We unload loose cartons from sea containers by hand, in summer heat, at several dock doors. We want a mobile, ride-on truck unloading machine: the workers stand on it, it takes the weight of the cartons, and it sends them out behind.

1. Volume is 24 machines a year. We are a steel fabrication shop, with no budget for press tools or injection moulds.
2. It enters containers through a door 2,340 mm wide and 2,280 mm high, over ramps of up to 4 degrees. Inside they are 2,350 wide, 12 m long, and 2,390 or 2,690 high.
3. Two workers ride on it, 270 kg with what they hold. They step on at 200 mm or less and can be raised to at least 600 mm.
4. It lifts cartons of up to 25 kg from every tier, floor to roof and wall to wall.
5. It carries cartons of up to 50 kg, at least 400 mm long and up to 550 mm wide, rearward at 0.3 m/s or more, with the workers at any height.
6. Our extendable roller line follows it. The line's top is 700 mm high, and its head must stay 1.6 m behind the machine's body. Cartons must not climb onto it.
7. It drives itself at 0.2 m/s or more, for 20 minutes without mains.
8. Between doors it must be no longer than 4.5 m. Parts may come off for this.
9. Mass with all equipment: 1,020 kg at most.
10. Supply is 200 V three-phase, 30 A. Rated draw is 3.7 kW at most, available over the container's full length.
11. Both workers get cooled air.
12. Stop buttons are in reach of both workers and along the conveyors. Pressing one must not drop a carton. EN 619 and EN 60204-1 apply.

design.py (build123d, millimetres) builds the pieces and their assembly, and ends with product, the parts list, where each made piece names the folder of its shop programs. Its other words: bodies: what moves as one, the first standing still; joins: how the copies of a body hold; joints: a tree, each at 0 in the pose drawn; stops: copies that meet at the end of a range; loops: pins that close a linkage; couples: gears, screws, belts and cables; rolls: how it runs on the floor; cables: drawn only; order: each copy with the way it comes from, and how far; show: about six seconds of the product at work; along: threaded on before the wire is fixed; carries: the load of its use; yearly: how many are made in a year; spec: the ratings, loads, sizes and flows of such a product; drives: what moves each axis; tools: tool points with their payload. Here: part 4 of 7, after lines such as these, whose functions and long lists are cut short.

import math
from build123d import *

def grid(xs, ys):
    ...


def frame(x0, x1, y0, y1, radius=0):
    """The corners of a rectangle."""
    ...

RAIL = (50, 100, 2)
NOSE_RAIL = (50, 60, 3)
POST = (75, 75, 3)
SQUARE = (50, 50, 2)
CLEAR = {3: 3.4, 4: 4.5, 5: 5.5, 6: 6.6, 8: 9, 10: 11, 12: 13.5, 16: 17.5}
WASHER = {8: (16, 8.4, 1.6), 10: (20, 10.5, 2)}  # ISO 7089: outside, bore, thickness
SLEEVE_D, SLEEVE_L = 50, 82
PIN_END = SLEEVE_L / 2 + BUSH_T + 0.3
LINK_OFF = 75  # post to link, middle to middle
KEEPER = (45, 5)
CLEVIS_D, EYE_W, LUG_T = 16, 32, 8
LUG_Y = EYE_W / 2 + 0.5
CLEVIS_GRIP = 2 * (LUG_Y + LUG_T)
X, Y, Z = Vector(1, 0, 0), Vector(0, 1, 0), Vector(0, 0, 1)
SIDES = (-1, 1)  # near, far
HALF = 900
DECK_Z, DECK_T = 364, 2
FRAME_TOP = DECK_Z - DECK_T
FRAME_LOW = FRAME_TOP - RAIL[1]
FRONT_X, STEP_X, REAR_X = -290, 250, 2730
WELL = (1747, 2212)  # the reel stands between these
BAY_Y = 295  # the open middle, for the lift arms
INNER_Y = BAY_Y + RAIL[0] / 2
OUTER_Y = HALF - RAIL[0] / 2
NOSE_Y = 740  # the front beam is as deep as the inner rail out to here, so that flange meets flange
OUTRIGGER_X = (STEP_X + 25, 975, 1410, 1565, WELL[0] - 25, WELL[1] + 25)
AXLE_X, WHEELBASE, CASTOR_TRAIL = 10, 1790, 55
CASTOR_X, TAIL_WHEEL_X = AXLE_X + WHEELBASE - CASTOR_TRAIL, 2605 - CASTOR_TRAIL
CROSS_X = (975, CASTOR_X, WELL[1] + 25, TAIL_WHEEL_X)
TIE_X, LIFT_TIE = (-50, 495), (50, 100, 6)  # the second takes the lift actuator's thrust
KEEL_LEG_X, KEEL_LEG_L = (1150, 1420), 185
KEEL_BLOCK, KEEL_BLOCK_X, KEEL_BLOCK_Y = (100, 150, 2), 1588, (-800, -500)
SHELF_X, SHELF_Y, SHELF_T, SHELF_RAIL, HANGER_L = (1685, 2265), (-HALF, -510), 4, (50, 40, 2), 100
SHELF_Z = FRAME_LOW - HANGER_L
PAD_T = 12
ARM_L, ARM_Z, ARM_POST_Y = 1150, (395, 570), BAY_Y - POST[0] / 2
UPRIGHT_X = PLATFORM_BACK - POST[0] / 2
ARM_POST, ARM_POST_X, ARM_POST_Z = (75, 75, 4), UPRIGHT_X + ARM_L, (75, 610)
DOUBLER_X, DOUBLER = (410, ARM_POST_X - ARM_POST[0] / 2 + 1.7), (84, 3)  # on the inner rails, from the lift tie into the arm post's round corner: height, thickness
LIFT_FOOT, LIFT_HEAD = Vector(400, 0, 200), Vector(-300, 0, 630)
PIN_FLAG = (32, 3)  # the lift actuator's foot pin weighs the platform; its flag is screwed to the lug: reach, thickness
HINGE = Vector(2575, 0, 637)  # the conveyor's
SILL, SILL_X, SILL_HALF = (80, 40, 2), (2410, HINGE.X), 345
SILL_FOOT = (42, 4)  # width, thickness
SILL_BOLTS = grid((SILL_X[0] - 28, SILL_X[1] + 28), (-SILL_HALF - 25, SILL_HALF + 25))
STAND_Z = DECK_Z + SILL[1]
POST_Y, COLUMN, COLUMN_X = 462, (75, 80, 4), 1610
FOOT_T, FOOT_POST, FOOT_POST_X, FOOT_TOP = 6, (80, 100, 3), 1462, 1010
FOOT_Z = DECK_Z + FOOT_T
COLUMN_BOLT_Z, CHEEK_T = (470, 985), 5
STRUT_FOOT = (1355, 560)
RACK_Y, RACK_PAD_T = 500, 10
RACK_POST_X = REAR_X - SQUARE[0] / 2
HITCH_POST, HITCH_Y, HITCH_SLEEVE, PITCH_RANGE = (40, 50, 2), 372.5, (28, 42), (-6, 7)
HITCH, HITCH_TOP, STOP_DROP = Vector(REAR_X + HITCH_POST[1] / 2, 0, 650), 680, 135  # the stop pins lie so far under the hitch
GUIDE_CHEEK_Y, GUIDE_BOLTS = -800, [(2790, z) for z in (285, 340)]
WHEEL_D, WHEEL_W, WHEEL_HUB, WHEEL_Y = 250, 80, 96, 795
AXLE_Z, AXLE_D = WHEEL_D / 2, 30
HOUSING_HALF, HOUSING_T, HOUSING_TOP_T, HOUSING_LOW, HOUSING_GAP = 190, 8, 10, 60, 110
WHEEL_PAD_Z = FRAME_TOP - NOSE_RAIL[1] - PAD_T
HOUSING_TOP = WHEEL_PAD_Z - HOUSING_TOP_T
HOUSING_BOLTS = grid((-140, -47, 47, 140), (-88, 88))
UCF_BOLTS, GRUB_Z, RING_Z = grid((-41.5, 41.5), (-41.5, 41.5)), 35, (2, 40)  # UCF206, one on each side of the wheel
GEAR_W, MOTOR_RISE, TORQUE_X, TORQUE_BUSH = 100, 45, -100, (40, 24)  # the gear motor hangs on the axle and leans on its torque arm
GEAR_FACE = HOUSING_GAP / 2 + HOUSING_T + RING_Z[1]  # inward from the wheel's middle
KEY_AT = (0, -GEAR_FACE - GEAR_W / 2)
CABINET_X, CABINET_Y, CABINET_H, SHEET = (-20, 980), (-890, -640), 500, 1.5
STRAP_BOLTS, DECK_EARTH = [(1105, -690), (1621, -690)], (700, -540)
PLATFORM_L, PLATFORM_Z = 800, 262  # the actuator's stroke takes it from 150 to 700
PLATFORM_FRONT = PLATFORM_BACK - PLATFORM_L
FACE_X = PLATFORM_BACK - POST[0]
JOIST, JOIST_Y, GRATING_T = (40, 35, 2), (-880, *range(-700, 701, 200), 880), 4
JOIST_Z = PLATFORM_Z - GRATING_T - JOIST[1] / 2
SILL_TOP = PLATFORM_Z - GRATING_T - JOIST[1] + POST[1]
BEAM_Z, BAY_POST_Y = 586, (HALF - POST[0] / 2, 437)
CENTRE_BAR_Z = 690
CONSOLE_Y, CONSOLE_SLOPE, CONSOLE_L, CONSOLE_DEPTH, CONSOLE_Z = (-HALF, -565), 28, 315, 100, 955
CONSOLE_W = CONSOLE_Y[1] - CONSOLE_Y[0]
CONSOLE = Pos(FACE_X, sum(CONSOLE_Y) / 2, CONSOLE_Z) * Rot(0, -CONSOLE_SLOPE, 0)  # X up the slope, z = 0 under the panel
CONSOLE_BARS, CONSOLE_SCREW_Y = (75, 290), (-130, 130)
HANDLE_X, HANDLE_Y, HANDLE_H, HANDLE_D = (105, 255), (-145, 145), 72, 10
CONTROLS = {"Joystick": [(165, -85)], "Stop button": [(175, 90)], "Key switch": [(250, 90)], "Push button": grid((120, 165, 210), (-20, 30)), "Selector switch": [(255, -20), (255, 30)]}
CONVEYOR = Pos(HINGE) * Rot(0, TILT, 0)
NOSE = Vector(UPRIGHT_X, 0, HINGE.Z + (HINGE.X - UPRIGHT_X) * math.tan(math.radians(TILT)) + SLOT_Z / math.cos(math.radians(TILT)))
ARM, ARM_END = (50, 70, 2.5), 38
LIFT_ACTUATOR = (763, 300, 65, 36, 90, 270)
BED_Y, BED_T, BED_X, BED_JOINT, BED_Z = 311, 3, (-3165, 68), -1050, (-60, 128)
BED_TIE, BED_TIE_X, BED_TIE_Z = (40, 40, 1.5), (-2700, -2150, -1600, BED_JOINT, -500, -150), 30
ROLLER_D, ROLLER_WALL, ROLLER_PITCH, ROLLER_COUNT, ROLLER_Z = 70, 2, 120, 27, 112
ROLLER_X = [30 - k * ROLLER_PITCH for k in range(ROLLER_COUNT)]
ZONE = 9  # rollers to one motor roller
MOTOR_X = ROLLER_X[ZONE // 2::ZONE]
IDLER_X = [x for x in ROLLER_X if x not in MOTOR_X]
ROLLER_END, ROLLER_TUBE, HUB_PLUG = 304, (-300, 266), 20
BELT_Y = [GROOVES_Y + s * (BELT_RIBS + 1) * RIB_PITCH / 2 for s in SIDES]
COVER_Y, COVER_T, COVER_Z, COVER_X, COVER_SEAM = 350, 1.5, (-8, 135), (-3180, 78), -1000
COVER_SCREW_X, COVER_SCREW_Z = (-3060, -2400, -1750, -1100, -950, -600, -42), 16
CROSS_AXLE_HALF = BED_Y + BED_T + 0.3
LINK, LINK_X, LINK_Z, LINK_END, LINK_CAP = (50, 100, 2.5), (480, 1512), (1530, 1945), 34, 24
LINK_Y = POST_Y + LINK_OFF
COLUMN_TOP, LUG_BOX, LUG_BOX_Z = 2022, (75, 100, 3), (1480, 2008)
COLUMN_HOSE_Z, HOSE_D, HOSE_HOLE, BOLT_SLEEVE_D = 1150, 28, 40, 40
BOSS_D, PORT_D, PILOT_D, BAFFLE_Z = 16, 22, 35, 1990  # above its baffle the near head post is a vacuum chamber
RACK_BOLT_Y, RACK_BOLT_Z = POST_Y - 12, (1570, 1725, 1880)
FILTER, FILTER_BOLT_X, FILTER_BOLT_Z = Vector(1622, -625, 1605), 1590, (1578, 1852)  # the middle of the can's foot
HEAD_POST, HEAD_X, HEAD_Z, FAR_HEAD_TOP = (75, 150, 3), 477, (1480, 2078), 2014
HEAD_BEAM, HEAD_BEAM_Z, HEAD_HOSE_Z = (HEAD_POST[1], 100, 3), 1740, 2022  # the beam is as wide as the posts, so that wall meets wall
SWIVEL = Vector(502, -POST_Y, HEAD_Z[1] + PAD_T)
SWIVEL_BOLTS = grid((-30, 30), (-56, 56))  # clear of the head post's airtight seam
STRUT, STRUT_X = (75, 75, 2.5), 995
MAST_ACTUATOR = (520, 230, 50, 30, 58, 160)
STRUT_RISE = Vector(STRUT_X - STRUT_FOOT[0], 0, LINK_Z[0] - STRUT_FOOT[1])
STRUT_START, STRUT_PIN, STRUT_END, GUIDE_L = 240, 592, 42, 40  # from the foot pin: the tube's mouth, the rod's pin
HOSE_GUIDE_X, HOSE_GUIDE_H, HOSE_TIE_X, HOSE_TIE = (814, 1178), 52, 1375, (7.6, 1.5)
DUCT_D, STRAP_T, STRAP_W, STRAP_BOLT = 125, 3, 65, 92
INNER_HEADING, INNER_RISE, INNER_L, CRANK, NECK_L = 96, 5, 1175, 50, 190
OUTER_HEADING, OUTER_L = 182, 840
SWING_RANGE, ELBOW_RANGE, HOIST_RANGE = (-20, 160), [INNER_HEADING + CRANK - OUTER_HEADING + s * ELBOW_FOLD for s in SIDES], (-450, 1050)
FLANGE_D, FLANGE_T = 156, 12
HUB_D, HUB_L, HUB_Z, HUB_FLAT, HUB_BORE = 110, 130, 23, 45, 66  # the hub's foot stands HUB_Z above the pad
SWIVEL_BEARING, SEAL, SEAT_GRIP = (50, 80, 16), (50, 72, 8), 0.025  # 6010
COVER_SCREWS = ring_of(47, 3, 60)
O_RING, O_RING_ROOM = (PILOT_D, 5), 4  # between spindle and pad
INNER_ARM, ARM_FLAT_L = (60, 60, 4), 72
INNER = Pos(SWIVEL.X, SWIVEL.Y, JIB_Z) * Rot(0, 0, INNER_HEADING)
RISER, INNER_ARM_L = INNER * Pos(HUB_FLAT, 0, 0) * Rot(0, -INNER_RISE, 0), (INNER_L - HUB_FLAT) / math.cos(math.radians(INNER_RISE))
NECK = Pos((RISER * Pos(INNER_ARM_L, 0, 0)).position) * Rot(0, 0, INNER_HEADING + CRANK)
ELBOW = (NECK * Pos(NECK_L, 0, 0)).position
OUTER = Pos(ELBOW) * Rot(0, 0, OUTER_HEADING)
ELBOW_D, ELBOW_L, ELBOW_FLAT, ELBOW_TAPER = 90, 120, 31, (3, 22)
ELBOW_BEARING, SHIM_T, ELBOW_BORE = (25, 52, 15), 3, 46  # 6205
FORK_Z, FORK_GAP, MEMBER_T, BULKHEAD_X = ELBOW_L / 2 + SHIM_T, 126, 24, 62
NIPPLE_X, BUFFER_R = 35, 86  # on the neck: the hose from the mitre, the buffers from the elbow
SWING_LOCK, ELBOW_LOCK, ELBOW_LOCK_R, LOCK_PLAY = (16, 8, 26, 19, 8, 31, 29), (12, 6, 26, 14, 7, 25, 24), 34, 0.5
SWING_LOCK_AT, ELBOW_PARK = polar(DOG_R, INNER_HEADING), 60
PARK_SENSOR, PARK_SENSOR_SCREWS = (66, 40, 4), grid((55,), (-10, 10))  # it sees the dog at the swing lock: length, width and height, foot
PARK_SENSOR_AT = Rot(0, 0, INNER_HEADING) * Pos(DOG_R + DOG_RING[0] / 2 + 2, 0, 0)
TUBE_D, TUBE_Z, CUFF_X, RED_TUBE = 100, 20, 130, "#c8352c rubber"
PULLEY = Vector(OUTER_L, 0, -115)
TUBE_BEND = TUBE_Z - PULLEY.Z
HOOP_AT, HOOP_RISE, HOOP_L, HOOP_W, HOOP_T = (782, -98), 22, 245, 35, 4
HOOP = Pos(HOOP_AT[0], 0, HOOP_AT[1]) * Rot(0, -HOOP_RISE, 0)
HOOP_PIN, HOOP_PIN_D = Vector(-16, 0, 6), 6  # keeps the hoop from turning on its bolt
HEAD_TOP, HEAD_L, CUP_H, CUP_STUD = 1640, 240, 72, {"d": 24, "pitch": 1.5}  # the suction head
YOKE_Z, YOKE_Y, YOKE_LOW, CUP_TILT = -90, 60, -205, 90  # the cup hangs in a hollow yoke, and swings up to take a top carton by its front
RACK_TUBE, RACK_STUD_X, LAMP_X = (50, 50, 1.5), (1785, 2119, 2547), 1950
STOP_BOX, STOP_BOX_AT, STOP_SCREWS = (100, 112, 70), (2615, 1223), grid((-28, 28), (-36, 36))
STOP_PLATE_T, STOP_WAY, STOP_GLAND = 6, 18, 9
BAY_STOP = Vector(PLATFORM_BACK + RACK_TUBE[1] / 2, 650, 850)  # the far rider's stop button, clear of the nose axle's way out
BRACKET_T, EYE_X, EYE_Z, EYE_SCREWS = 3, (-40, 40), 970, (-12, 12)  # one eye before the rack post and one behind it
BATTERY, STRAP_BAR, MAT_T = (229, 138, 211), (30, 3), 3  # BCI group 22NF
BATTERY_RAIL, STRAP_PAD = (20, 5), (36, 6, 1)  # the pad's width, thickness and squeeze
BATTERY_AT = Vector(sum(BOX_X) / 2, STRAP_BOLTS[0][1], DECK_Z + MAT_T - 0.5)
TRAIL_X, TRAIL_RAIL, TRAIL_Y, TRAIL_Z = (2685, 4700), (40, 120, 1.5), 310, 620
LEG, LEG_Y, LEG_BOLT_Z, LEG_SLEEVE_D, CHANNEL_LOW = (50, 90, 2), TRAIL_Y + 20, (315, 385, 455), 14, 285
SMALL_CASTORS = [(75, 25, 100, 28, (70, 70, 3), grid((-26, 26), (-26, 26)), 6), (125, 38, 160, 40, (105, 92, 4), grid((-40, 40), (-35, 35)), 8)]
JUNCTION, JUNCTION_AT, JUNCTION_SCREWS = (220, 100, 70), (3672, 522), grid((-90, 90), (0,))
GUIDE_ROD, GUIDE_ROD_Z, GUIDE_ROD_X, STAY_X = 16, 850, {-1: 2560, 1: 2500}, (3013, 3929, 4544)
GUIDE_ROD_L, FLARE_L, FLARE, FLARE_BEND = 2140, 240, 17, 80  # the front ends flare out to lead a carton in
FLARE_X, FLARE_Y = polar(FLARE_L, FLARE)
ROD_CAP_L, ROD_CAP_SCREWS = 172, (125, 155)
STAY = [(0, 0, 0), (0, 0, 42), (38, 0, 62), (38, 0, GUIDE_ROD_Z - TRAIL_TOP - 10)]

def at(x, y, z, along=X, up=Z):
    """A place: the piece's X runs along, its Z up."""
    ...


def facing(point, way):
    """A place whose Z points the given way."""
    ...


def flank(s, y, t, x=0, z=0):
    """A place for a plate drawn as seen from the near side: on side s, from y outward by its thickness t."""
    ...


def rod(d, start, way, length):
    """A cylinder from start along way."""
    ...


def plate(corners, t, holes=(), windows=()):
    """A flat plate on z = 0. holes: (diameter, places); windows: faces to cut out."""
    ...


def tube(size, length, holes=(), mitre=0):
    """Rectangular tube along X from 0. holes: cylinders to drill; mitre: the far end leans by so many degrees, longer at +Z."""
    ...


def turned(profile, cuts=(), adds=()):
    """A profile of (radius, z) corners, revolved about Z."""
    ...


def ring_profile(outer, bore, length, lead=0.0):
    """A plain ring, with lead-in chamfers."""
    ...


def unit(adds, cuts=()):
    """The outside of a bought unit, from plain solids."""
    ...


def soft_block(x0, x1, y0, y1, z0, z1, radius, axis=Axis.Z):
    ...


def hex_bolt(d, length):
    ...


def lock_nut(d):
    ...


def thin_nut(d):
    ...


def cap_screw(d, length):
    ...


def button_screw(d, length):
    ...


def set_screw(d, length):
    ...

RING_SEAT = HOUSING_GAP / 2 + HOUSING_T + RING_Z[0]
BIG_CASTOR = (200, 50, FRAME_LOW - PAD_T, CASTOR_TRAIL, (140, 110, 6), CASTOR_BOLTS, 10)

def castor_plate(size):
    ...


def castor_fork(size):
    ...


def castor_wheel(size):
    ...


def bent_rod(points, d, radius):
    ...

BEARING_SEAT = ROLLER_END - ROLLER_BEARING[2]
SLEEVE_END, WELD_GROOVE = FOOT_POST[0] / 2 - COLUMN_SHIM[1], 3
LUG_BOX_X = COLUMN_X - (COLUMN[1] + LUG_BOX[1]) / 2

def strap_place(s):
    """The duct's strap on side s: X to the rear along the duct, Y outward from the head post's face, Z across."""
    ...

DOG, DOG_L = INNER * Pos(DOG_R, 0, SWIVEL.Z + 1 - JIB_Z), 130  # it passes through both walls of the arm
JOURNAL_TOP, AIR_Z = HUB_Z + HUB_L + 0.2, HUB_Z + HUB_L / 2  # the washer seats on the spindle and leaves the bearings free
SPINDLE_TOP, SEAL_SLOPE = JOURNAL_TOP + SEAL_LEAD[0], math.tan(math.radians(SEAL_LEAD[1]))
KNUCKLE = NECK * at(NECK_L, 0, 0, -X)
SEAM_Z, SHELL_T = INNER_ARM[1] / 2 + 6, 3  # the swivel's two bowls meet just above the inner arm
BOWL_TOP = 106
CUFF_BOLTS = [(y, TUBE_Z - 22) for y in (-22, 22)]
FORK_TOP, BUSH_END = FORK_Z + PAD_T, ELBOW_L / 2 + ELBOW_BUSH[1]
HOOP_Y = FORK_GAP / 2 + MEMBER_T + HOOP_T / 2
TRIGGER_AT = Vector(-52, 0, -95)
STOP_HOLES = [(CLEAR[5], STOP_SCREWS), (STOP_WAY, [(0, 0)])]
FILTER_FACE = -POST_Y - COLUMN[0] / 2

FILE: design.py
def make_rear_leg_foot():
    return plate(frame(-56, 56, -50, 50, 5), LUG_T, [(8, SMALL_CASTORS[1][5])])


BRACE_X = LEG[1] / 2 + 0.5 + DECK_T + SQUARE[0] / 2


def make_leg_brace():
    return tube(RACK_TUBE, 2 * LEG_Y + LEG[0] - 10)


SMALL_CASTOR_NAMES = ["light swivel castor, top plate 70 x 70, 75 x 25 polyurethane, 60 kg", "swivel castor, top plate 105 x 92, 125 x 38 rubber, 150 kg"]


def make_front_castor_plate():
    return castor_plate(SMALL_CASTORS[0])


def make_front_castor_fork():
    return castor_fork(SMALL_CASTORS[0])


def make_front_castor_wheel():
    return castor_wheel(SMALL_CASTORS[0])


def make_rear_castor_plate():
    return castor_plate(SMALL_CASTORS[1])


def make_rear_castor_fork():
    return castor_fork(SMALL_CASTORS[1])


def make_rear_castor_wheel():
    return castor_wheel(SMALL_CASTORS[1])


def make_junction_bracket():
    top = TRAIL_Z - JUNCTION_AT[1]
    return plate([(-140, top), (-140, -20, 6), (110, -20, 6), (110, top)], BRACKET_T, [(CLEAR[5], JUNCTION_SCREWS)])


def make_junction_box():
    a, b, depth = JUNCTION[0] / 2, JUNCTION[1] / 2, JUNCTION[2]
    return unit([soft_block(-a, a, -b, b, 0, depth - 10, 5), soft_block(-a - 1, a + 1, -b - 1, b + 1, depth - 10, depth, 6), *[rod(28, (s * a, 0, 30), X * s, 18) for s in SIDES]],
                [*[rod(5, (x, y, 0), Z, 9) for x, y in JUNCTION_SCREWS], *[rod(8, (x, y, depth - 3), Z, 3) for x, y in grid((9 - a, a - 9), (9 - b, b - 9))]])


def make_tail_stop_bracket():
    return plate(frame(-STOP_BOX[0] / 2, STOP_BOX[0] / 2, -STOP_BOX[1] / 2, STOP_BOX[1] / 2 + 3, 4), STOP_PLATE_T, STOP_HOLES)


def make_stay_foot():
    return plate(frame(-20, 20, -14, 14, 4), LUG_T, [(HANDLE_D + 0.2, [(0, 0)])])


def make_stay():
    return bent_rod(STAY, HANDLE_D, STAY_BEND)


STAY_BEND = 15


def make_rod_clamp():
    return unit([rod(30, (-20, 0, 0), X, 40), rod(22, (0, 0, 0), -Z, 32)], [rod(GUIDE_ROD, (-20, 0, 0), X, 40), rod(HANDLE_D, (0, 0, -10), -Z, 22)])


GUIDE_LINE = [(0, FLARE_Y, 0), (FLARE_X, 0, 0), (GUIDE_ROD_L, 0, 0)]


def make_guide_rod():
    return bent_rod(GUIDE_LINE, GUIDE_ROD, FLARE_BEND)


def make_rod_cap():
    r = GUIDE_ROD / 2 - 0.15
    screws = [rod(d, (r + 1, 0, z), X, length) for z in ROD_CAP_SCREWS for d, length in ((10, 12), (5, 22))]
    return turned([(0, -8), (r + 3, -8, 7), (r + 3, ROD_CAP_L), (r, ROD_CAP_L), (r, 0), (0, 0)], adds=screws)


def make_mains_plug():
    return turned([(0, 0), (16, 0), (24, 25), (32, 40), (32, 90), (40, 92), (40, 110), (29, 110), (29, 150), (26, 150), (26, 112), (0, 112)])


def make_bolt_m10x16():
    return hex_bolt(10, 16)


def make_bolt_m10x20():
    return hex_bolt(10, 20)


def make_bolt_m10x25():
    return hex_bolt(10, 25)


def make_bolt_m10x40():
    return hex_bolt(10, 40)


def make_bolt_m16x120():
    return hex_bolt(16, 120)


def make_bolt_m6x10():
    return hex_bolt(6, 10)


def make_bolt_m6x12():
    return hex_bolt(6, 12)


def make_bolt_m6x16():
    return hex_bolt(6, 16)


def make_bolt_m6x8():
    return hex_bolt(6, 8)


def make_bolt_m8x12():
    return hex_bolt(8, 12)


def make_bolt_m8x14():
    return hex_bolt(8, 14)


def make_bolt_m8x16():
    return hex_bolt(8, 16)


def make_bolt_m8x20():
    return hex_bolt(8, 20)


def make_bolt_m8x40():
    return hex_bolt(8, 40)


def make_bolt_m8x65():
    return hex_bolt(8, 65)


def make_bolt_m8x90():
    return hex_bolt(8, 90)


def make_button_screw_m5x10():
    return button_screw(5, 10)


def make_button_screw_m5x12():
    return button_screw(5, 12)


def make_button_screw_m5x8():
    return button_screw(5, 8)


def make_button_screw_m6x12():
    return button_screw(6, 12)


def make_cap_screw_m3x6():
    return cap_screw(3, 6)


def make_cap_screw_m4x6():
    return cap_screw(4, 6)


def make_cap_screw_m5x10():
    return cap_screw(5, 10)


def make_cap_screw_m5x50():
    return cap_screw(5, 50)


def make_cap_screw_m8x20():
    return cap_screw(8, 20)


def make_lock_nut_m16():
    return lock_nut(16)


def make_lock_nut_m6():
    return lock_nut(6)


def make_lock_nut_m8():
    return lock_nut(8)


def make_set_screw_m6x6():
    return set_screw(6, 6)


def make_thin_nut_m12():
    return thin_nut(12)


def make_thin_nut_m16():
    return thin_nut(16)


def make_thin_nut_m8():
    return thin_nut(8)


def make_washer_m10():
    return turned(ring_profile(*WASHER[10]))


def make_washer_m8():
    return turned(ring_profile(*WASHER[8]))


# The build plan: each put() places a copy, names its body and joins, and is one step of the order.
PLACES, BODIES, JOINS, STEPS, OWNER = {}, {"chassis": []}, [], [[]], ["chassis"]
JOINTS, LOOPS, COUPLES, DRIVES, STOPS, CABLES = [], [], [], [], [], []
TRAVEL = 400


def copy_of(name, place, body=None, **joins):
    PLACES.setdefault(name, []).append(place)
    copy = f"{name}-{len(PLACES[name])}"
    BODIES.setdefault(body or OWNER[-1], []).append(copy)
    for kind, others in joins.items():
        JOINS.extend([copy, other, kind] for other in ([others] if isinstance(others, str) else others))
    return copy


def step(copies, way=None, travel=TRAVEL):
    """way: where they come from, a list of moves from their place outward, or a word for what is laid in place."""
    entry = {"put": list(copies)}
    if isinstance(way, str):
        entry["in_place"] = way
    elif isinstance(way, list):
        entry["path"] = [list(move) for move in way]
    elif way is not None:
        entry.update({"from": list(way), "travel": travel})
    STEPS[-1].append(entry)
    return copies


def put(name, place, way=None, travel=TRAVEL, body=None, **joins):
    return step([copy_of(name, place, body, **joins)], way, travel)[0]


def fasten(name, points, way, travel=40, body=None, place=Location()):
    """Screws or nuts that seat at points and come from way, both given in place."""
    way = (place * facing((0, 0, 0), way)).z_axis.direction
    return step([copy_of(name, facing((place * Pos(p)).position, way), body) for p in points], way, travel)


def bolt_through(name, points, way, grip, path=None):
    """path: the nuts' way out, where it is not straight."""
    fasten(name, points, way)
    step([copy_of("Lock nut M6", facing(Vector(p) - way * grip, -way)) for p in points], path or -way, 20)


def washered(d, length, points, way, travel=40):
    """Bolts on plain washers."""
    fasten(f"Washer M{d}", points, way, travel)
    fasten(f"Bolt M{d}x{length}", [Vector(p) + way * WASHER[d][2] for p in points], way, travel)


def clinch(points, way, sheet):
    """Self-clinching nuts, pressed into sheet from way."""
    step([copy_of("Clinch nut", facing(p, way), press=sheet) for p in points], way, 10)


def begin(body=None):
    """What follows is built aside, until end()."""
    STEPS.append([])
    OWNER.append(body or OWNER[-1])


def end(name, way=None, travel=TRAVEL):
    steps = STEPS.pop()
    OWNER.pop()
    STEPS[-1].append({"group": name, "steps": steps})
    step(["@" + name], way, travel)


def joint(name, kind, on, moves, point, axis, **more):
    JOINTS.append({"name": name, "type": kind, "on": on, "moves": moves, "at": list(point), "axis": list(axis), **more})


def loop(first, second, point, **more):
    LOOPS.append({"between": [first, second], "at": list(point), "axis": list(Y), **more})


def sleeve(point, post, way):
    """A sleeve welded through a post, with its middle at point."""
    return put("Pivot sleeve", facing(Vector(point) - Y * (SLEEVE_L / 2), Y), way, 100, weld=post), Vector(point)


def bushes(sleeves):
    for seat, point in sleeves:
        for s in SIDES:
            put("Pivot bush", facing(point + Y * (s * SLEEVE_L / 2), Y * s), Y * s, 30, press=seat)


def hitch_sleeve(s, y, owner):
    put("Hitch sleeve", facing(HITCH + Y * (s * y - HITCH_SLEEVE[1] / 2), Y), Y * s, 50, weld=owner)


def keeper(point, way, body=None):
    """The washer and bolt on the end of a pin or axle."""
    put("Keeper", facing(point, way), way, 20, body)
    fasten("Bolt M10x25", [Vector(point) + way * KEEPER[1]], way, 30, body)


def clevis(name, point, grip, way, body):
    put(name, facing(Vector(point) + way * (grip / 2), -way), way, grip + 10, body)
    put("Circlip", facing(Vector(point) - way * (grip / 2 + 0.35), -way), -way, 15, body)


def cable(d, finish, *route):
    """route: points, or (point, direction); a body's name holds for the points after it."""
    body, stations = "chassis", []
    for item in route:
        if isinstance(item, str):
            body = item
        else:
            point, way = item if isinstance(item, tuple) and len(item) == 2 else (item, None)
            stations.append((body, Vector(point), way))
    through = []
    for k, (body, point, way) in enumerate(stations):
        if way is None:
            way = sum(((b[1] - a[1]).normalized() for a, b in zip(stations[max(k - 1, 0):k + 1], stations[max(k, 1):k + 2])), Vector())
        through.append([body, [round(v, 2) for v in point], [round(v, 4) for v in Vector(way).normalized()]])
    CABLES.append({"d": d, "finish": finish, "through": through})


def copies(name, piece):
    return [place * piece for place in PLACES[name]]


def made(folder, material, finish):
    return {"folder": folder, "material": material, "finish": finish}


def bought(name, material, finish, grams, **more):
    return {"bought": name, "material": material, "finish": finish, "grams": grams, **more}


def build_chassis():
    z, nose_z = FRAME_TOP - RAIL[1] / 2, FRAME_TOP - NOSE_RAIL[1] / 2
    rear = put("Rear beam", at(REAR_X - RAIL[0] / 2, RAIL[0] - HALF, z, Y))
    inner = {s: put("Inner rail", at(FRONT_X, s * INNER_Y, z), Z, weld=rear) for s in SIDES}
    cross = [put("Cross member", at(x, -BAY_Y, z, Y), Z, weld=inner.values()) for x in CROSS_X]
    riggers = {s: [put("Outrigger", at(x, s * (BAY_Y + RAIL[0]), z, Y * s), Z, weld=inner[s]) for x in OUTRIGGER_X] for s in SIDES}
    rail = {-1: put("Near rail", at(STEP_X, -OUTER_Y, z), -Y, weld=riggers[-1][:-1]), 1: put("Far rail", at(STEP_X, OUTER_Y, z), Y, weld=[*riggers[1], rear])}
    tail = put("Rear rail", at(WELL[1], -OUTER_Y, z), -Y, weld=[riggers[-1][-1], rear])
    for x, s, way, owner in ((WELL[0], -1, X, rail[-1]), (WELL[1], -1, -X, tail), (REAR_X, -1, X, tail), (REAR_X, 1, X, rail[1])):
        put("Rail cap", at(x, s * OUTER_Y, z, Z, way), way, 100, weld=owner)
    ties = [put(name, at(x, -BAY_Y - RAIL[0], z - RAIL[1], Y), -Z, weld=inner.values()) for name, x in zip(("Under tie", "Lift tie"), TIE_X)]
    sleeves, keels = [], {}
    for s in SIDES:
        x = FRONT_X + RAIL[0] / 2
        beam = put("Nose beam", at(x, s * (BAY_Y + RAIL[0]), z, Y * s), Z, weld=inner[s])
        put("Rail cap", at(FRONT_X, s * INNER_Y, z, Z, -X), -X, weld=inner[s])
        cap = put("Rail cap", at(x, s * NOSE_Y, z, Z, Y * s), Y * s, weld=beam)
        stub = put("Nose stub", at(x, s * (NOSE_Y + DECK_T), nose_z, Y * s), Z, weld=cap)
        put("Nose cap", flank(s, HALF - DECK_T, DECK_T, x, nose_z), Y * s, weld=stub)
        noses = [put("Nose rail", at(FRONT_X + RAIL[0], s * y, nose_z), Z, weld=ends) for y, ends in ((OUTER_Y, [stub, rail[s]]), (2 * WHEEL_Y - OUTER_Y, [beam, riggers[s][0]]))]
        put("Wheel pad", at(AXLE_X, s * WHEEL_Y, WHEEL_PAD_Z), -Z, weld=noses)
        put("Castor pad", at(CASTOR_X, s * INNER_Y, FRAME_LOW - PAD_T), -Z, weld=[inner[s], cross[1]])
        legs = [put("Keel leg", at(x, s * INNER_Y, FRAME_LOW, -Z, X), -Z, weld=inner[s]) for x in KEEL_LEG_X]
        keels[s] = put("Keel rail", at(TIE_X[0] - SQUARE[0] / 2, s * INNER_Y, FRAME_LOW - RAIL[1] - SQUARE[1] / 2), -Z, weld=[*ties, legs[0]])
        keel_z = FRAME_LOW - KEEL_BLOCK[1] / 2
        keel = put("Keel block", at(KEEL_BLOCK_X, -s * KEEL_BLOCK_Y[1], keel_z, Y * s), -Z, weld=riggers[s][3])
        put("Keel cap", flank(s, -KEEL_BLOCK_Y[0], DECK_T, KEEL_BLOCK_X, keel_z), Y * s, weld=keel)
        put("Lift foot lug", flank(s, LUG_Y, LUG_T, LIFT_FOOT.X, LIFT_FOOT.Z), Z, weld=ties[1])
    put("Castor pad", at(TAIL_WHEEL_X, 0, FRAME_LOW - PAD_T), -Z, weld=cross[3])

    shelf_y = (SHELF_Y[0] + 25, SHELF_Y[1] - 25)
    hangers = [put("Shelf hanger", at(OUTRIGGER_X[k], y, SHELF_Z, Z, X), -Z, weld=above)
               for k, side in ((4, rail[-1]), (5, tail)) for y, above in zip(shelf_y, (side, riggers[-1][k]))]
    shelf = put("Reel shelf", at(0, 0, SHELF_Z - SHELF_T), -Z, weld=hangers)
    for x, way, pair in ((WELL[0], X, hangers[:2]), (WELL[1] - SHEET, -X, hangers[2:])):
        put("Well side", at(x, 0, 0, Y, X), way, 100, weld=pair)
    for y in shelf_y:
        put("Shelf rail", at(SHELF_X[0], y, SHELF_Z - SHELF_T - SHELF_RAIL[1] / 2), -Z, weld=shelf)

    deck = {s: put(name, at(0, 0, FRAME_TOP), Z, weld=[inner[s], rail[s], *riggers[s][:5]]) for s, name in zip(SIDES, ("Near deck", "Far deck"))}
    rear_deck = put("Rear deck", at(0, 0, FRAME_TOP), Z, weld=[rear, tail, rail[1], cross[2]])
    put("Earth boss", Pos(*DECK_EARTH, DECK_Z), Z, 30, weld=deck[-1])
    for s in SIDES:
        put("Battery rail", Pos(0, BATTERY_AT.Y, 0) * flank(s, BATTERY[1] / 2 + 0.5, BATTERY_RAIL[1], BATTERY_AT.X, DECK_Z), Z, weld=deck[-1])
    sills = [put("Hinge sill", at(x, -SILL_HALF, DECK_Z + SILL[1] / 2, Y), Z, weld=rear_deck) for x in SILL_X]
    put("Guide lug", at(0, GUIDE_CHEEK_Y + RACK_PAD_T, 0, X, -Y), X, weld=rear)
    for s in SIDES:
        put("Sill foot", at(sum(SILL_X) / 2, 0, DECK_Z, X * s), Y * s, 60, weld=sills)
        post = put("Hitch post", at(HITCH.X, s * HITCH_Y, FRAME_LOW, Z, X), X, weld=rear)
        put("Hitch cap", at(HITCH.X, s * HITCH_Y, HITCH_TOP), Z, weld=post)
        hitch_sleeve(s, HITCH_Y, post)
        put("Pitch stop", facing(HITCH + Vector(0, s * (HITCH_Y + HITCH_POST[0] / 2), -STOP_DROP), Y * -s), Y * s, 60, weld=post)
        doubler = put("Rail doubler", flank(s, BAY_Y - DOUBLER[1], DOUBLER[1], 0, z), Y * -s, 30, weld=inner[s])
        post = put("Arm post", at(ARM_POST_X, s * ARM_POST_Y, ARM_POST_Z[0], Z, X), Z, 700, weld=[inner[s], keels[s], doubler])
        sleeves += [sleeve((ARM_POST_X, s * ARM_POST_Y, h), post, Y * s) for h in ARM_Z]
        stand = put("Hinge stand", at(HINGE.X, s * ARM_POST_Y, STAND_Z, Z, X), Z, weld=sills[1])
        sleeves.append(sleeve((HINGE.X, s * ARM_POST_Y, HINGE.Z), stand, Y * s))
        put("Rack pad", at(RACK_POST_X, s * RACK_Y, DECK_Z), Z, weld=rear_deck)
        foot = put("Foot plate", at(0, s * POST_Y, FRAME_TOP), Z, weld=riggers[s][2:5])
        post = put("Foot post", at(FOOT_POST_X, s * POST_Y, FOOT_Z, Z, X), Z, weld=foot)
        put("Foot cap", at(FOOT_POST_X, s * POST_Y, FOOT_TOP - DECK_T), Z, weld=post)
        for k in SIDES:
            put("Column cheek", Pos(0, s * POST_Y, 0) * flank(k, FOOT_POST[0] / 2, CHEEK_T), Z, 700, weld=[foot, post])
            put("Strut lug", Pos(0, s * POST_Y, 0) * flank(k, LUG_Y, LUG_T, *STRUT_FOOT), -X, weld=post)
    bushes(sleeves)
    fasten("Bolt M8x20", [(x, y, DECK_Z + SILL_FOOT[1]) for x, y in SILL_BOLTS], Z)
    fasten("Lock nut M8", [(x, y, FRAME_TOP) for x, y in SILL_BOLTS], -Z)


def castor(name, kind, size, point, bolt):
    """Bolts a castor on with its plate's top at point."""
    place, middle = Pos(point), Vector(point) + Vector(size[3], 0, size[0] / 2 - size[2])
    parts = [copy_of(f"{kind} plate", place), copy_of(f"{kind} fork", place, f"{name} fork"), copy_of(f"{kind} wheel", facing(middle, Y), f"{name} wheel")]
    step(parts, -Z)
    for s in SIDES:
        step([copy_of(bolt, place * facing((x, y, -size[4][2]), -Z)) for x, y in size[5] if y * s > 0], [-Z * 18, Y * (s * 60), -Z * size[2]])
    joint(f"{name} swivel", "hinge", OWNER[-1], f"{name} fork", point, Z)
    joint(f"{name} wheel", "hinge", f"{name} fork", f"{name} wheel", middle, Y)
    return [f"{name} wheel", parts[2]]


WHEELS = []


def build_running_gear():
    for s, side in zip(SIDES, ("near", "far")):
        out, centre, body = Y * s, Vector(AXLE_X, s * WHEEL_Y, AXLE_Z), f"{side} wheel"
        inner, outer = (centre + out * (k * (HOUSING_GAP / 2 + HOUSING_T)) for k in SIDES)
        begin()
        top = put("Housing top", at(AXLE_X, centre.Y, HOUSING_TOP))
        walls = [put(name, flank(s, y, HOUSING_T, AXLE_X, AXLE_Z), -Z, weld=top)
                 for name, y in (("Housing inner side", WHEEL_Y - HOUSING_GAP / 2 - HOUSING_T), ("Housing outer side", WHEEL_Y + HOUSING_GAP / 2))]
        for k in SIDES:
            put("Housing end", at(AXLE_X + k * HOUSING_HALF, centre.Y, HOUSING_TOP, -Z, X * k), -Z, weld=[top, *walls])
        for x in (-175, 0, 175):
            put("Housing gusset", at(AXLE_X + x - s * FOOT_T / 2, outer.Y, HOUSING_TOP, -Z, X * s), out, weld=[top, walls[1]])
        put("Torque boss", facing(inner + X * TORQUE_X, -out), -out, 60, weld=walls[0])
        end(f"{side} wheel housing", -Z)
        fasten("Bolt M10x20", [(AXLE_X + x, centre.Y + y, HOUSING_TOP) for x, y in HOUSING_BOLTS], -Z)
        tyre = put("Drive wheel", facing(centre, out), -Z, body=body)
        begin(body)
        axle = put("Drive axle", facing(centre, out))
        put("Key", facing(centre + out * KEY_AT[0], out), X, 20, press=axle)
        end(f"{side} axle", out)
        put("Axle spacer", facing(centre - out * RING_SEAT, out), -out, 180, body)
        for face, way in ((outer, out), (inner, -out)):
            step([copy_of("Bearing unit housing", facing(face, way)), copy_of("Bearing unit ring", facing(face, way), body)], way, 160)
            washered(10, 25, [face + way * 14 + Vector(a, 0, b) for a, b in UCF_BOLTS], way, 120)
            fasten("Set screw M6x6", [face + way * GRUB_Z + X * (AXLE_D / 2 + 6)], X, 10, body)
        put("Key", facing(centre + out * KEY_AT[1], out), X, 20, body, press=axle)
        gear = centre - out * GEAR_FACE
        drive = step([copy_of(f"{side.title()} gearmotor", facing(gear, -out)), copy_of("Gearmotor output", facing(gear, -out), body)], -out, 120)
        fasten("Bolt M10x40", [gear + X * TORQUE_X - out * TORQUE_BUSH[1]], -out, 60)
        keeper(gear - out * GEAR_W, -out, body)
        joint(body, "hinge", "chassis", body, centre, Y)
        DRIVES.append({"joint": body, "by": drive, "rated": 140, "peak": 280, "speed": 112, "brake": True})
        WHEELS.append([body, tyre])
    for name, x, y in (("near castor", CASTOR_X, -INNER_Y), ("far castor", CASTOR_X, INNER_Y), ("tail castor", TAIL_WHEEL_X, 0)):
        WHEELS.append(castor(name, "Castor", BIG_CASTOR, (x, y, FRAME_LOW - PAD_T), "Bolt M10x16"))


def link(body, piece, start, pins, post_y, way):
    """A link with its pins welded in, pushed into its sleeves from way."""
    begin(body)
    bar = put(piece, at(start[0], post_y + way.Y * LINK_OFF, start[1]))
    for x in pins:
        put("Pivot pin", facing((x, post_y, start[1]), way), way, 160, weld=bar)
    return bar


def actuator(name, kind, size, foot, head, motor_side, on):
    """An actuator on its foot pin, with its rod out to head. Gives the copies and the rod's direction."""
    way = (head - foot).normalized()
    place, out = Location(Plane(foot, x_dir=Y.cross(way) * -motor_side, z_dir=way)), (head - foot).length - size[0]
    parts = [copy_of(f"{kind} actuator", place, f"{name} actuator"), copy_of(f"{kind} rod", place * Pos(0, 0, out), f"{name} rod")]
    joint(f"{name} actuator", "hinge", on, f"{name} actuator", foot, Y)
    joint(name, "slide", f"{name} actuator", f"{name} rod", head, way, range=[round(-out, 2), round(size[1] - out, 2)])
    return parts, way

def stop_station(place):
    """A stop box with its back on place, screwed to its bracket."""
    way = place.z_axis.direction
    step([copy_of("Stop box", place), copy_of("Stop head", place * Pos(0, 0, STOP_BOX[2]))], way, 120)
    fasten("Button screw M5x12", [(x, y, -STOP_PLATE_T) for x, y in STOP_SCREWS], -Z, 20, place=place)


def build_platform():
    begin("platform")
    sill_z = SILL_TOP - POST[1] / 2
    sill = put("Platform sill", at(UPRIGHT_X, DECK_T - HALF, sill_z, Y))
    joists = [put("Joist", at(FACE_X, y, JOIST_Z, -X), -X, weld=sill) for y in JOIST_Y]
    toe = put("Toe bar", at(PLATFORM_FRONT + JOIST[0] / 2, DECK_T - HALF, JOIST_Z, Y), -X, weld=joists)
    for k in range(3):
        put("Grating", at(PLATFORM_FRONT, (k - 1) * 2 * HALF / 3, PLATFORM_Z - GRATING_T), Z, weld=[toe, *joists[3 * k:3 * k + 4]])
    uprights, beams, sleeves = [], {}, []
    for s in SIDES:
        put("Sill cap", flank(s, HALF - DECK_T, DECK_T, UPRIGHT_X, sill_z), Y * s, weld=sill)
        put("Toe cap", flank(s, HALF - DECK_T, DECK_T, PLATFORM_FRONT + JOIST[0] / 2, JOIST_Z), Y * s, weld=toe)
        uprights.append(put("Inner upright", at(UPRIGHT_X, s * ARM_POST_Y, SILL_TOP, Z, X), Z, weld=sill))
        sleeves += [sleeve((UPRIGHT_X, s * ARM_POST_Y, z), uprights[-1], Y * s) for z in (*ARM_Z, NOSE.Z)]
        posts = [put("Bay post", at(UPRIGHT_X, s * y, SILL_TOP, Z, X), Z, weld=sill) for y in BAY_POST_Y]
        beams[s] = put("Bay beam", at(UPRIGHT_X, s * (HALF - DECK_T), BEAM_Z, Y * -s), Z, weld=posts)
        put("Square cap", flank(s, HALF - DECK_T, DECK_T, UPRIGHT_X, BEAM_Z), Y * s, weld=beams[s])
        put("Bay panel", at(FACE_X, s * (HALF - 265), 0, -Y, -X), -X, weld=[*posts, beams[s]])
        put("Platform gusset", flank(s, HALF, 5), Y * s, weld=[posts[0], joists[-1 if s > 0 else 0]])
    bar = put("Centre bar", at(UPRIGHT_X, POST[0] - BAY_Y, CENTRE_BAR_Z, Y), X, weld=uprights)
    for s in SIDES:
        put("Lift head lug", flank(s, LUG_Y, LUG_T, LIFT_HEAD.X, LIFT_HEAD.Z), X, weld=bar)
    put("Arm guard", Location(), -X, weld=uprights)
    post = put("Bay stop post", at(*(BAY_STOP - Z * STOP_PLATE_T), -Z, X), X, weld=beams[1])
    put("Bay stop plate", Pos(BAY_STOP - Z * STOP_PLATE_T), Z, weld=post)

    up, middle = CONSOLE.z_axis.direction, sum(CONSOLE_Y) / 2
    posts = [put("Console post", at(UPRIGHT_X, middle + s * (CONSOLE_W - POST[0]) / 2, BEAM_Z + POST[1] / 2, Z, X), Z, weld=beams[-1]) for s in SIDES]
    put("Console front", at(FACE_X + 8, middle, CONSOLE_Z + 3, Z, X), -X, weld=posts)
    cheeks = [put("Console cheek", CONSOLE * flank(s, CONSOLE_W / 2 - 2 * DECK_T, DECK_T), Y * s, weld=post) for s, post in zip(SIDES, posts)]
    for x in CONSOLE_BARS:
        put("Console bar", CONSOLE * Pos(x, 0, -CONSOLE_DEPTH), -up, 100, weld=cheeks)
    panel = put("Console panel", CONSOLE, up, weld=cheeks + posts)
    for y in HANDLE_Y:
        put("Console handle", CONSOLE * Pos(0, y, 0), up, weld=panel)
    for name, (x, y) in [(name, p) for name, places in CONTROLS.items() for p in places]:
        put(name, CONSOLE * Pos(x, y, DECK_T), up, 100)
        put("Panel nut", CONSOLE * at(x, y, 0, X, -Z), -up, 120)
    put("Console cover", CONSOLE * Pos(0, 0, -CONSOLE_DEPTH - SHEET), X, 100)
    fasten("Button screw M5x8", [(x, y, -CONSOLE_DEPTH - SHEET) for x, y in grid(CONSOLE_BARS, CONSOLE_SCREW_Y)], -Z, 15, place=CONSOLE)
    stop_station(Pos(BAY_STOP))
    bushes(sleeves)
    end("platform", -X)

    for s, side in zip(SIDES, ("near", "far")):
        for z, level in zip(ARM_Z, ("lower", "upper")):
            body, y = f"{side} {level} arm", s * ARM_POST_Y
            link(body, "Lift arm", (UPRIGHT_X - ARM_END, z), (UPRIGHT_X, ARM_POST_X), y, Y * -s)
            end(body, [Y * (-s * 95), X * 120, Z * 900])
            for x in (UPRIGHT_X, ARM_POST_X):
                keeper((x, y + s * PIN_END, z), Y * s, body)
            joint(body, "hinge", "chassis", body, (ARM_POST_X, y, z), Y)
            if body == "near lower arm":
                joint("platform level", "hinge", body, "platform", (UPRIGHT_X, y, z), Y)
            else:
                loop(body, "platform", (UPRIGHT_X, y, z))
    parts, way = actuator("lift", "Lift", LIFT_ACTUATOR, LIFT_FOOT, LIFT_HEAD, 1, "chassis")
    step(parts, [Vector(20, 0, 60), Vector(80, 0, 900)])
    clevis("Load pin", LIFT_FOOT, CLEVIS_GRIP, -Y, "chassis")
    fasten("Bolt M6x10", [LIFT_FOOT + Vector(PIN_FLAG[0], -CLEVIS_GRIP / 2 - PIN_FLAG[1], 0)], -Y)
    clevis("Clevis pin", LIFT_HEAD, CLEVIS_GRIP, -Y, "platform")
    loop("lift rod", "platform", LIFT_HEAD)
    DRIVES.append({"joint": "lift", "by": parts, "rated": 14000, "peak": 17000, "speed": 32, "brake": True})


def on_conveyor(x, y, z):
    return (CONVEYOR * Pos(x, y, z)).position


def roller(k):
    """Builds one roller and lays it in the bed. Gives the copy that carries its belt grooves."""
    body, middle = f"roller {k + 1}", on_conveyor(ROLLER_X[k], 0, ROLLER_Z)
    joint(body, "hinge", "conveyor", body, middle, Y)
    if ROLLER_X[k] in MOTOR_X:
        place = CONVEYOR * facing((ROLLER_X[k], 0, ROLLER_Z), Y)
        parts = step([copy_of("Motor roller core", place, "conveyor"), copy_of("Motor roller shell", place, body)], CONVEYOR.z_axis.direction, 150)
        DRIVES.append({"joint": body, "by": parts, "rated": 7.5, "peak": 15, "speed": 510, "brake": True})
        return parts[1]
    begin(body)
    shell = put("Roller tube", facing(middle + Y * ROLLER_TUBE[0], Y))
    hubs = [put(name, facing(middle + Y * y, Y * s), Y * s, 40, press=shell) for s, y, name in zip(SIDES, ROLLER_TUBE, ("Plain hub", "Belt hub"))]
    shaft = put("Roller shaft", facing(middle, Y), Y, 2 * BED_Y, "conveyor")
    for s, hub in zip(SIDES, hubs):
        seat = facing(middle + Y * (s * BEARING_SEAT), Y * s)
        step([copy_of("Roller bearing inner", seat, "conveyor", press=shaft), copy_of("Roller bearing outer", seat, press=hub)], Y * s, 30)
    end(body, Z, 150)
    return hubs[1]


def build_conveyor():
    begin("conveyor")
    ties = step([copy_of("Bed tie", CONVEYOR * at(x, -BED_Y, BED_TIE_Z, Y)) for x in BED_TIE_X[:1]])
    sides = {}
    for s in SIDES:
        sides[s] = [put("Front bed side", CONVEYOR * flank(s, BED_Y, BED_T), Y * s, weld=ties[0])]
        sides[s].append(put("Rear bed side", CONVEYOR * flank(s, BED_Y, BED_T), Y * s, weld=sides[s][0]))
    for x in BED_TIE_X[1:]:
        put("Bed tie", CONVEYOR * at(x, -BED_Y, BED_TIE_Z, Y), Z, weld=[sides[s][x > BED_JOINT] for s in SIDES])
    for s in SIDES:
        put("Slot plate", CONVEYOR * flank(s, BED_Y - LUG_T, LUG_T), Z, weld=sides[s][0])
        put("Hinge boss", CONVEYOR * flank(s, BED_Y - LUG_T, LUG_T), Z, weld=sides[s][1])
        for x in COVER_SCREW_X:
            put("Spacer", facing(on_conveyor(x, s * (BED_Y + BED_T), COVER_SCREW_Z), Y * s), Y * s, weld=sides[s][x > BED_JOINT])
    grooved = [roller(k) for k in range(ROLLER_COUNT)]
    for k in range(ROLLER_COUNT - 1):
        if k % ZONE < ZONE - 1:
            belt = put("Ribbed belt", CONVEYOR * Pos(ROLLER_X[k] - ROLLER_PITCH / 2, BELT_Y[k % 2], ROLLER_Z), "wound")  # stretched over both heads as the second roller goes in
            follows, drive = (k, k + 1) if k % ZONE < ZONE // 2 else (k + 1, k)
            COUPLES.append({"follows": f"roller {follows + 1}", "drive": f"roller {drive + 1}", "between": [grooved[follows], grooved[drive]], "belt": belt})
    for s in SIDES:
        fasten("Bolt M6x12", [(x, s * (BED_Y + BED_T), ROLLER_Z) for x in IDLER_X], Y * s, place=CONVEYOR)
        fasten("Thin nut M16", [(x, s * (BED_Y + BED_T), ROLLER_Z) for x in MOTOR_X], Y * s, place=CONVEYOR)
    end("conveyor", Z)
    for point, body in ((HINGE, "conveyor"), (NOSE, "platform")):
        put("Cross axle", facing(point, Y), Y, 700, body)
        for s in SIDES:
            keeper(point + Y * (s * CROSS_AXLE_HALF), Y * s, body)
    for s, side in zip(SIDES, ("Near", "Far")):
        for part in ("front", "rear"):
            put(f"{side} {part} frame", CONVEYOR, [Y * (s * 50), Z * 400], body="conveyor")
        fasten("Button screw M6x12", [(x, s * COVER_Y, COVER_SCREW_Z) for x in COVER_SCREW_X], Y * s, 20, "conveyor", CONVEYOR)
    joint("conveyor tilt", "hinge", "chassis", "conveyor", HINGE, Y)
    loop("conveyor", "platform", NOSE, type="slot", along=list(CONVEYOR.x_axis.direction))


HEAD_PORT = facing((HEAD_X + HEAD_POST[1] / 2 - INNER_ARM[2], -POST_Y, HEAD_HOSE_Z), X)


def build_mast():
    for s, side in zip(SIDES, ("Near", "Far")):
        y = s * POST_Y
        begin()
        post = put(f"{side} column", at(COLUMN_X, y, FOOT_Z, Z, X))
        box = put("Column lug", at(LUG_BOX_X, y, LUG_BOX_Z[0], Z, X), -X, weld=post)
        put("Post cap", at(LUG_BOX_X, y, LUG_BOX_Z[1]), Z, weld=box)
        put(f"{side} column cap", at(COLUMN_X, y, COLUMN_TOP), Z, weld=post)
        for z in COLUMN_BOLT_Z:
            put("Column sleeve", facing((COLUMN_X, y, z), Y), Y * s, 100, weld=post)
        step([copy_of("Wall boss", facing((COLUMN_X + COLUMN[1] / 2, s * RACK_BOLT_Y, z), -X), weld=post) for z in RACK_BOLT_Z], X, 20)
        bushes([sleeve((LINK_X[1], y, z), box, Y * s) for z in LINK_Z])
        if s < 0:
            step([copy_of("Wall boss", facing((FILTER_BOLT_X, FILTER_FACE, z), Y), weld=post) for z in FILTER_BOLT_Z], -Y, 20)
            put("Hose ring", Pos(COLUMN_X, y, COLUMN_TOP), Z, 20)
            put("Hose ring", facing((COLUMN_X, y - COLUMN[0] / 2, COLUMN_HOSE_Z), Y), -Y, 20)
        end(f"{side} column", X)
        step([copy_of("Column shim", facing((COLUMN_X, y + k * SLEEVE_END, z), Y * k)) for k, z in grid(SIDES, COLUMN_BOLT_Z)], X, 80)
        face = FOOT_POST[0] / 2 + CHEEK_T
        fasten("Bolt M16x120", [(COLUMN_X, y + s * face, z) for z in COLUMN_BOLT_Z], Y * s, 140)
        fasten("Lock nut M16", [(COLUMN_X, y - s * face, z) for z in COLUMN_BOLT_Z], Y * -s, 35)

        name = "mast" if s < 0 else "far mast"
        foot = Vector(STRUT_FOOT[0], y, STRUT_FOOT[1])
        way = STRUT_RISE.normalized()
        begin(f"{name} rod")
        strut = put("Strut", Location(Plane(foot + way * STRUT_START, x_dir=way, z_dir=way.cross(Y))))
        bosses = {k: put("Strut boss", facing(foot + way * STRUT_PIN + Y * (k * LUG_Y), Y * k), Y * k, 30, weld=strut) for k in SIDES}
        bushes([sleeve(foot + STRUT_RISE, strut, Y * s)])
        put("Strut guide", facing(foot + way * STRUT_START, way), -way, 60, glue=strut)
        parts, way = actuator(name, "Mast", MAST_ACTUATOR, foot, foot + way * STRUT_PIN, -1, "chassis")
        step(parts, -way, STRUT_PIN)
        put("Strut pin", facing(foot + way * STRUT_PIN + Y * (s * STRUT[0] / 2), Y * -s), Y * -s, 90, press=bosses[-s])
        end(f"{side} strut", -X)
        clevis("Clevis pin", foot, CLEVIS_GRIP, Y * s, "chassis")
        DRIVES.append({"joint": name, "by": parts, "rated": 6000, "peak": 7200, "speed": 11, "brake": True})

    begin("head")
    beam = put("Head beam", at(HEAD_X, HEAD_POST[0] / 2 - POST_Y, HEAD_BEAM_Z, Y))
    posts = {s: put(f"{side} head post", at(HEAD_X, s * POST_Y, HEAD_Z[0], Z, X), Y * s, weld=beam) for s, side in zip(SIDES, ("Near", "Far"))}
    put("Post baffle", at(HEAD_X, -POST_Y, BAFFLE_Z), Z, 120, weld=posts[-1])
    put("Hose nipple", HEAD_PORT, X, 20, weld=posts[-1])
    for s in SIDES:
        step([copy_of("Spacer", strap_place(s) * facing((0, 0, k * STRAP_BOLT), -Y), weld=posts[s]) for k in SIDES], Y * s, 50)
    put("Swivel pad", at(SWIVEL.X, SWIVEL.Y, HEAD_Z[1]), Z, weld=posts[-1])
    put("Head cap", at(HEAD_X, POST_Y, FAR_HEAD_TOP), Z, weld=posts[1])
    bushes([sleeve((LINK_X[0], s * POST_Y, z), posts[s], Y * s) for s in SIDES for z in LINK_Z])
    put("Hose clip", HEAD_PORT, X, 40)
    end("head", -X)

    for s, side in zip(SIDES, ("near", "far")):
        y = s * POST_Y
        for z, level, pins in zip(LINK_Z, ("lower", "upper"), ((*LINK_X, STRUT_X), LINK_X)):
            body = f"{side} {level} link"
            bar = link(body, f"{level.title()} link", (LINK_X[0] - LINK_END, z), pins, y, Y * s)
            if level == "upper":
                put("Hose guide", Pos(0, s * LINK_Y, z + LINK[1] / 2), Z, weld=bar)
            for x, way in zip(LINK_X, (-X, X)):
                put("Link end", at(x + way.X * LINK_END, s * LINK_Y, z, way), way, 30, glue=bar)
            if body == "near upper link":
                put("Cable tie", Pos(HOSE_TIE_X, s * LINK_Y, z), "tied", tie=bar)
            end(body, Y * s)
            for x in pins:
                keeper((x, y - s * PIN_END, z), Y * -s, body)
            joint(body, "hinge", "chassis", body, (LINK_X[1], y, z), Y)
            if body == "near lower link":
                joint("head level", "hinge", body, "head", (LINK_X[0], y, z), Y)
            else:
                loop(body, "head", (LINK_X[0], y, z))
        loop("mast rod" if s < 0 else "far mast rod", f"{side} lower link", (STRUT_X, y, LINK_Z[0]))
        place = strap_place(s)
        put("Duct nozzle", place * at(0, DUCT_D / 2, 0, Y, -X), Y * s, body="head")
        put("Duct strap", place, Y * s, body="head")
        fasten("Bolt M6x12", [(0, STRAP_T, k * STRAP_BOLT) for k in SIDES], Y, body="head", place=place)


def on_outer(x, y, z):
    return (OUTER * Pos(x, y, z)).position


TUBE_DROP = on_outer(OUTER_L + TUBE_BEND, 0, PULLEY.Z)
ARM_PORT = NECK * facing((NIPPLE_X, INNER_ARM[2] - INNER_ARM[0] / 2, 0), -Y)
CHORD_HEADING = math.degrees(math.atan2(ELBOW.Y - SWIVEL.Y, ELBOW.X - SWIVEL.X))
STRAIGHT = {"jib swing": round(180 - CHORD_HEADING), "jib elbow": round(CHORD_HEADING - OUTER_HEADING)}  # the jib stretched out forward, with the head over the stack
FOLDED = {"jib swing": 0, "jib elbow": ELBOW_PARK}  # the head over the conveyor's third roller, where it sets down and where it parks
PARKED, UNPARKED = {"swing lock": 0, "elbow lock": -ELBOW_LOCK[1]}, {"swing lock": SWING_LOCK[1], "elbow lock": 0}
ELBOW_LOCK_TIP = on_outer(ELBOW_LOCK_R, 0, -ELBOW_L / 2 - 0.5)


def park(name, size, tip, wall_z, on, drawn_back=0, **more):
    """An index plunger, screwed up through a plate whose underside is at wall_z until its thread ends at tip."""
    piece, place = name.capitalize(), facing(tip - Z * size[2], -Z)
    begin(on)
    parts = step([copy_of(piece, place), copy_of(f"{piece} pin", place * Pos(0, 0, drawn_back), name)])
    fasten(f"Thin nut M{size[0]}", [(tip.X, tip.Y, wall_z - size[0] / 2)], Z)
    end(name, -Z, 50)
    joint(name, "slide", on, name, place.position, -Z, range=[-drawn_back, size[1] - drawn_back], holds_by=parts, **more)
    return parts[1]


def build_jib():
    begin("head")
    flange = put("Spindle flange", Pos(SWIVEL))
    put("Spindle", Pos(SWIVEL), Z, weld=flange)
    put("Spindle ring", Pos(SWIVEL + Z * (O_RING_ROOM / 2)), -Z, 20)
    end("spindle", Z)
    fasten("Bolt M10x25", [(x, y, FLANGE_T) for x, y in SWIVEL_BOLTS], Z, body="head", place=Pos(SWIVEL))
    put("Park sensor", Pos(SWIVEL) * PARK_SENSOR_AT, Z, 80, "head")
    fasten("Cap screw M5x10", [(x, y, PARK_SENSOR[2]) for x, y in PARK_SENSOR_SCREWS], Z, 60, "head", Pos(SWIVEL) * PARK_SENSOR_AT)

    begin("inner arm")
    arm = put("Inner arm", RISER)
    along, left = NECK.x_axis.direction, NECK.y_axis.direction
    hub = put("Swivel hub", INNER, -INNER.x_axis.direction, weld=arm)
    neck = put("Arm neck", NECK, along, weld=arm)
    knuckle = put("Elbow hub", KNUCKLE, along, weld=neck)
    dog = put("Swing dog", DOG, -Z, 150, weld=arm)
    put("Hose nipple", ARM_PORT, -left, weld=neck)
    put("Hose clip", ARM_PORT, -left, 40)
    buffers = [put("Elbow buffer", NECK * at(NECK_L - BUFFER_R, s * INNER_ARM[0] / 2, 0, X, Y * s), left * s, 20, glue=neck) for s in SIDES]
    put("Elbow spacer", Pos(ELBOW), Z, 120, "outer arm")
    for s in SIDES:
        put("Lip seal", INNER * at(0, 0, s * (HUB_L / 2 - SWIVEL_BEARING[2] - SEAL[2] - 1), X, Z * s), Z * s, 40, press=hub)
        seat = INNER * at(0, 0, s * (HUB_L / 2 - SWIVEL_BEARING[2]), X, Z * s)
        step([copy_of("Swivel bearing inner", seat, "head"), copy_of("Swivel bearing outer", seat, press=hub)], Z * s, 40)
        seat = KNUCKLE * at(0, 0, s * (ELBOW_L / 2 - ELBOW_BEARING[2]), X, Z * s)
        step([copy_of("Elbow bearing inner", seat, "outer arm"), copy_of("Elbow bearing outer", seat, press=knuckle)], Z * s, 40)
    put("Lower bowl", INNER, -Z)
    fasten("Button screw M5x12", [(x, y, -HUB_L / 2 - SHELL_T) for x, y in COVER_SCREWS], -Z, place=INNER)
    ring = put("Dog ring", DOG, -Z, 30, glue=dog)
    end("inner arm", Z)
    put("Spindle washer", Pos(SWIVEL + Z * SPINDLE_TOP), Z, 20, "head")
    fasten("Bolt M10x25", [SWIVEL + Z * (SPINDLE_TOP + KEEPER[1])], Z, body="head")
    put("Upper bowl", INNER, Z, body="inner arm")
    fasten("Cap screw M5x50", [(x, y, BOWL_TOP) for x, y in COVER_SCREWS], Z, 70, "inner arm", INNER)
    pin = park("swing lock", SWING_LOCK, SWIVEL + Vector(SWING_LOCK_AT), HEAD_Z[1], "head")
    joint("jib swing", "hinge", "head", "inner arm", SWIVEL + Z * AIR_Z, Z, range=list(SWING_RANGE), after={"swing lock": SWING_LOCK[1]}, holds_by=[pin, dog])
    STOPS.extend({"joint": "jib swing", "at": angle, "between": [ring, flange]} for angle in SWING_RANGE)

    begin("outer arm")
    along, left = OUTER.x_axis.direction, OUTER.y_axis.direction
    bulkhead = put("Bulkhead", OUTER * at(BULKHEAD_X, 0, 0, Y, X))
    forks = [put(name, OUTER * Pos(0, 0, z), Z * s, weld=bulkhead) for s, z, name in zip(SIDES, (-FORK_TOP, FORK_Z), ("Lower fork plate", "Fork plate"))]
    members = [put("Side member", OUTER * Pos(0, s * (FORK_GAP + MEMBER_T) / 2, 0), left * s, weld=[*forks, bulkhead]) for s in SIDES]
    cuff = put("Tube cuff", OUTER, along)
    fasten("Cap screw M8x20", [(BULKHEAD_X, y, z) for y, z in CUFF_BOLTS], -X, 150, place=OUTER)
    begin()
    put("Pulley axle", OUTER * facing(PULLEY, Y))
    put("Tube pulley", OUTER * facing(PULLEY, Y), left, 120, "tube pulley")
    end("tube pulley", -Z)
    for s in SIDES:
        fasten("Bolt M10x40", [PULLEY + Y * (s * (FORK_GAP / 2 + MEMBER_T))], Y * s, 60, place=OUTER)
    begin()
    hoop = put("Guard hoop", OUTER * HOOP)
    put("Hoop bumper", OUTER * HOOP * Pos(HOOP_L + HOOP_T / 2, 0, 0), along)
    fasten("Bolt M6x12", [(HOOP_L - HOOP_T / 2, y, 0) for y in (-40, 40)], -X, 300, place=OUTER * HOOP)
    end("guard hoop", (OUTER * HOOP).z_axis.direction)
    for s, member in zip(SIDES, members):
        put("Hoop pin", OUTER * HOOP * facing(HOOP_PIN + Y * (s * FORK_GAP / 2), Y * s), left * s, 40, press=[member, hoop])
        fasten("Bolt M8x20", [(0, s * (HOOP_Y + HOOP_T / 2), 0)], Y * s, place=OUTER * HOOP)
    end("outer arm", along)
    put("Elbow shim", OUTER * Pos(0, 0, ELBOW_L / 2), -along, 150, "outer arm")
    put("Elbow pin", OUTER, Z, 200, "outer arm")
    put("Elbow bush", OUTER * Pos(0, 0, -BUSH_END), -Z, 40, "outer arm")
    keeper(ELBOW - Z * BUSH_END, -Z, "outer arm")
    park("elbow lock", ELBOW_LOCK, ELBOW_LOCK_TIP, ELBOW.Z - FORK_TOP, "outer arm", ELBOW_LOCK[1], after={"jib elbow": ELBOW_PARK})
    joint("jib elbow", "hinge", "inner arm", "outer arm", ELBOW, Z, range=ELBOW_RANGE)
    STOPS.extend({"joint": "jib elbow", "at": angle, "between": list(pair)} for angle, pair in zip(ELBOW_RANGE, zip(buffers, members)))
    joint("tube pulley", "hinge", "outer arm", "tube pulley", on_outer(*PULLEY), left)

    place = at(TUBE_DROP.X, TUBE_DROP.Y, HEAD_TOP, -X)
    head = step([copy_of("Control head", place, "suction head"), copy_of("Valve lever", place, "valve lever"), copy_of("Cup yoke", place, "suction cup")], -X)[0]
    put("Suction cup", place * Pos(0, 0, -HEAD_L), -Z, 30, "suction cup")
    joint("lift tube", "cord", "outer arm", "suction head", TUBE_DROP, -Z, range=list(HOIST_RANGE), after={**UNPARKED, **STRAIGHT})
    joint("valve lever", "hinge", "suction head", "valve lever", (place * Pos(TRIGGER_AT)).position, Y, range=[0, 14], holds_by="hand")
    joint("cup tilt", "hinge", "suction head", "suction cup", place.position + Z * YOKE_Z, Y, range=[0, CUP_TILT], holds_by="hand")  # the carton's weight swings it back
    DRIVES.append({"joint": "lift tube", "by": [cuff, head], "rated": 310, "peak": 415, "speed": 1000})  # the bore at -45 kPa, and at the blower's limit
    cable(TUBE_D, RED_TUBE, "outer arm", (on_outer(BULKHEAD_X + 90, 0, TUBE_Z), along), (on_outer(OUTER_L, 0, TUBE_Z), along), (TUBE_DROP, -Z))
    cable(TUBE_D, RED_TUBE, "outer arm", (TUBE_DROP, -Z), "suction head", ((TUBE_DROP.X, TUBE_DROP.Y, HEAD_TOP - 45), -Z))
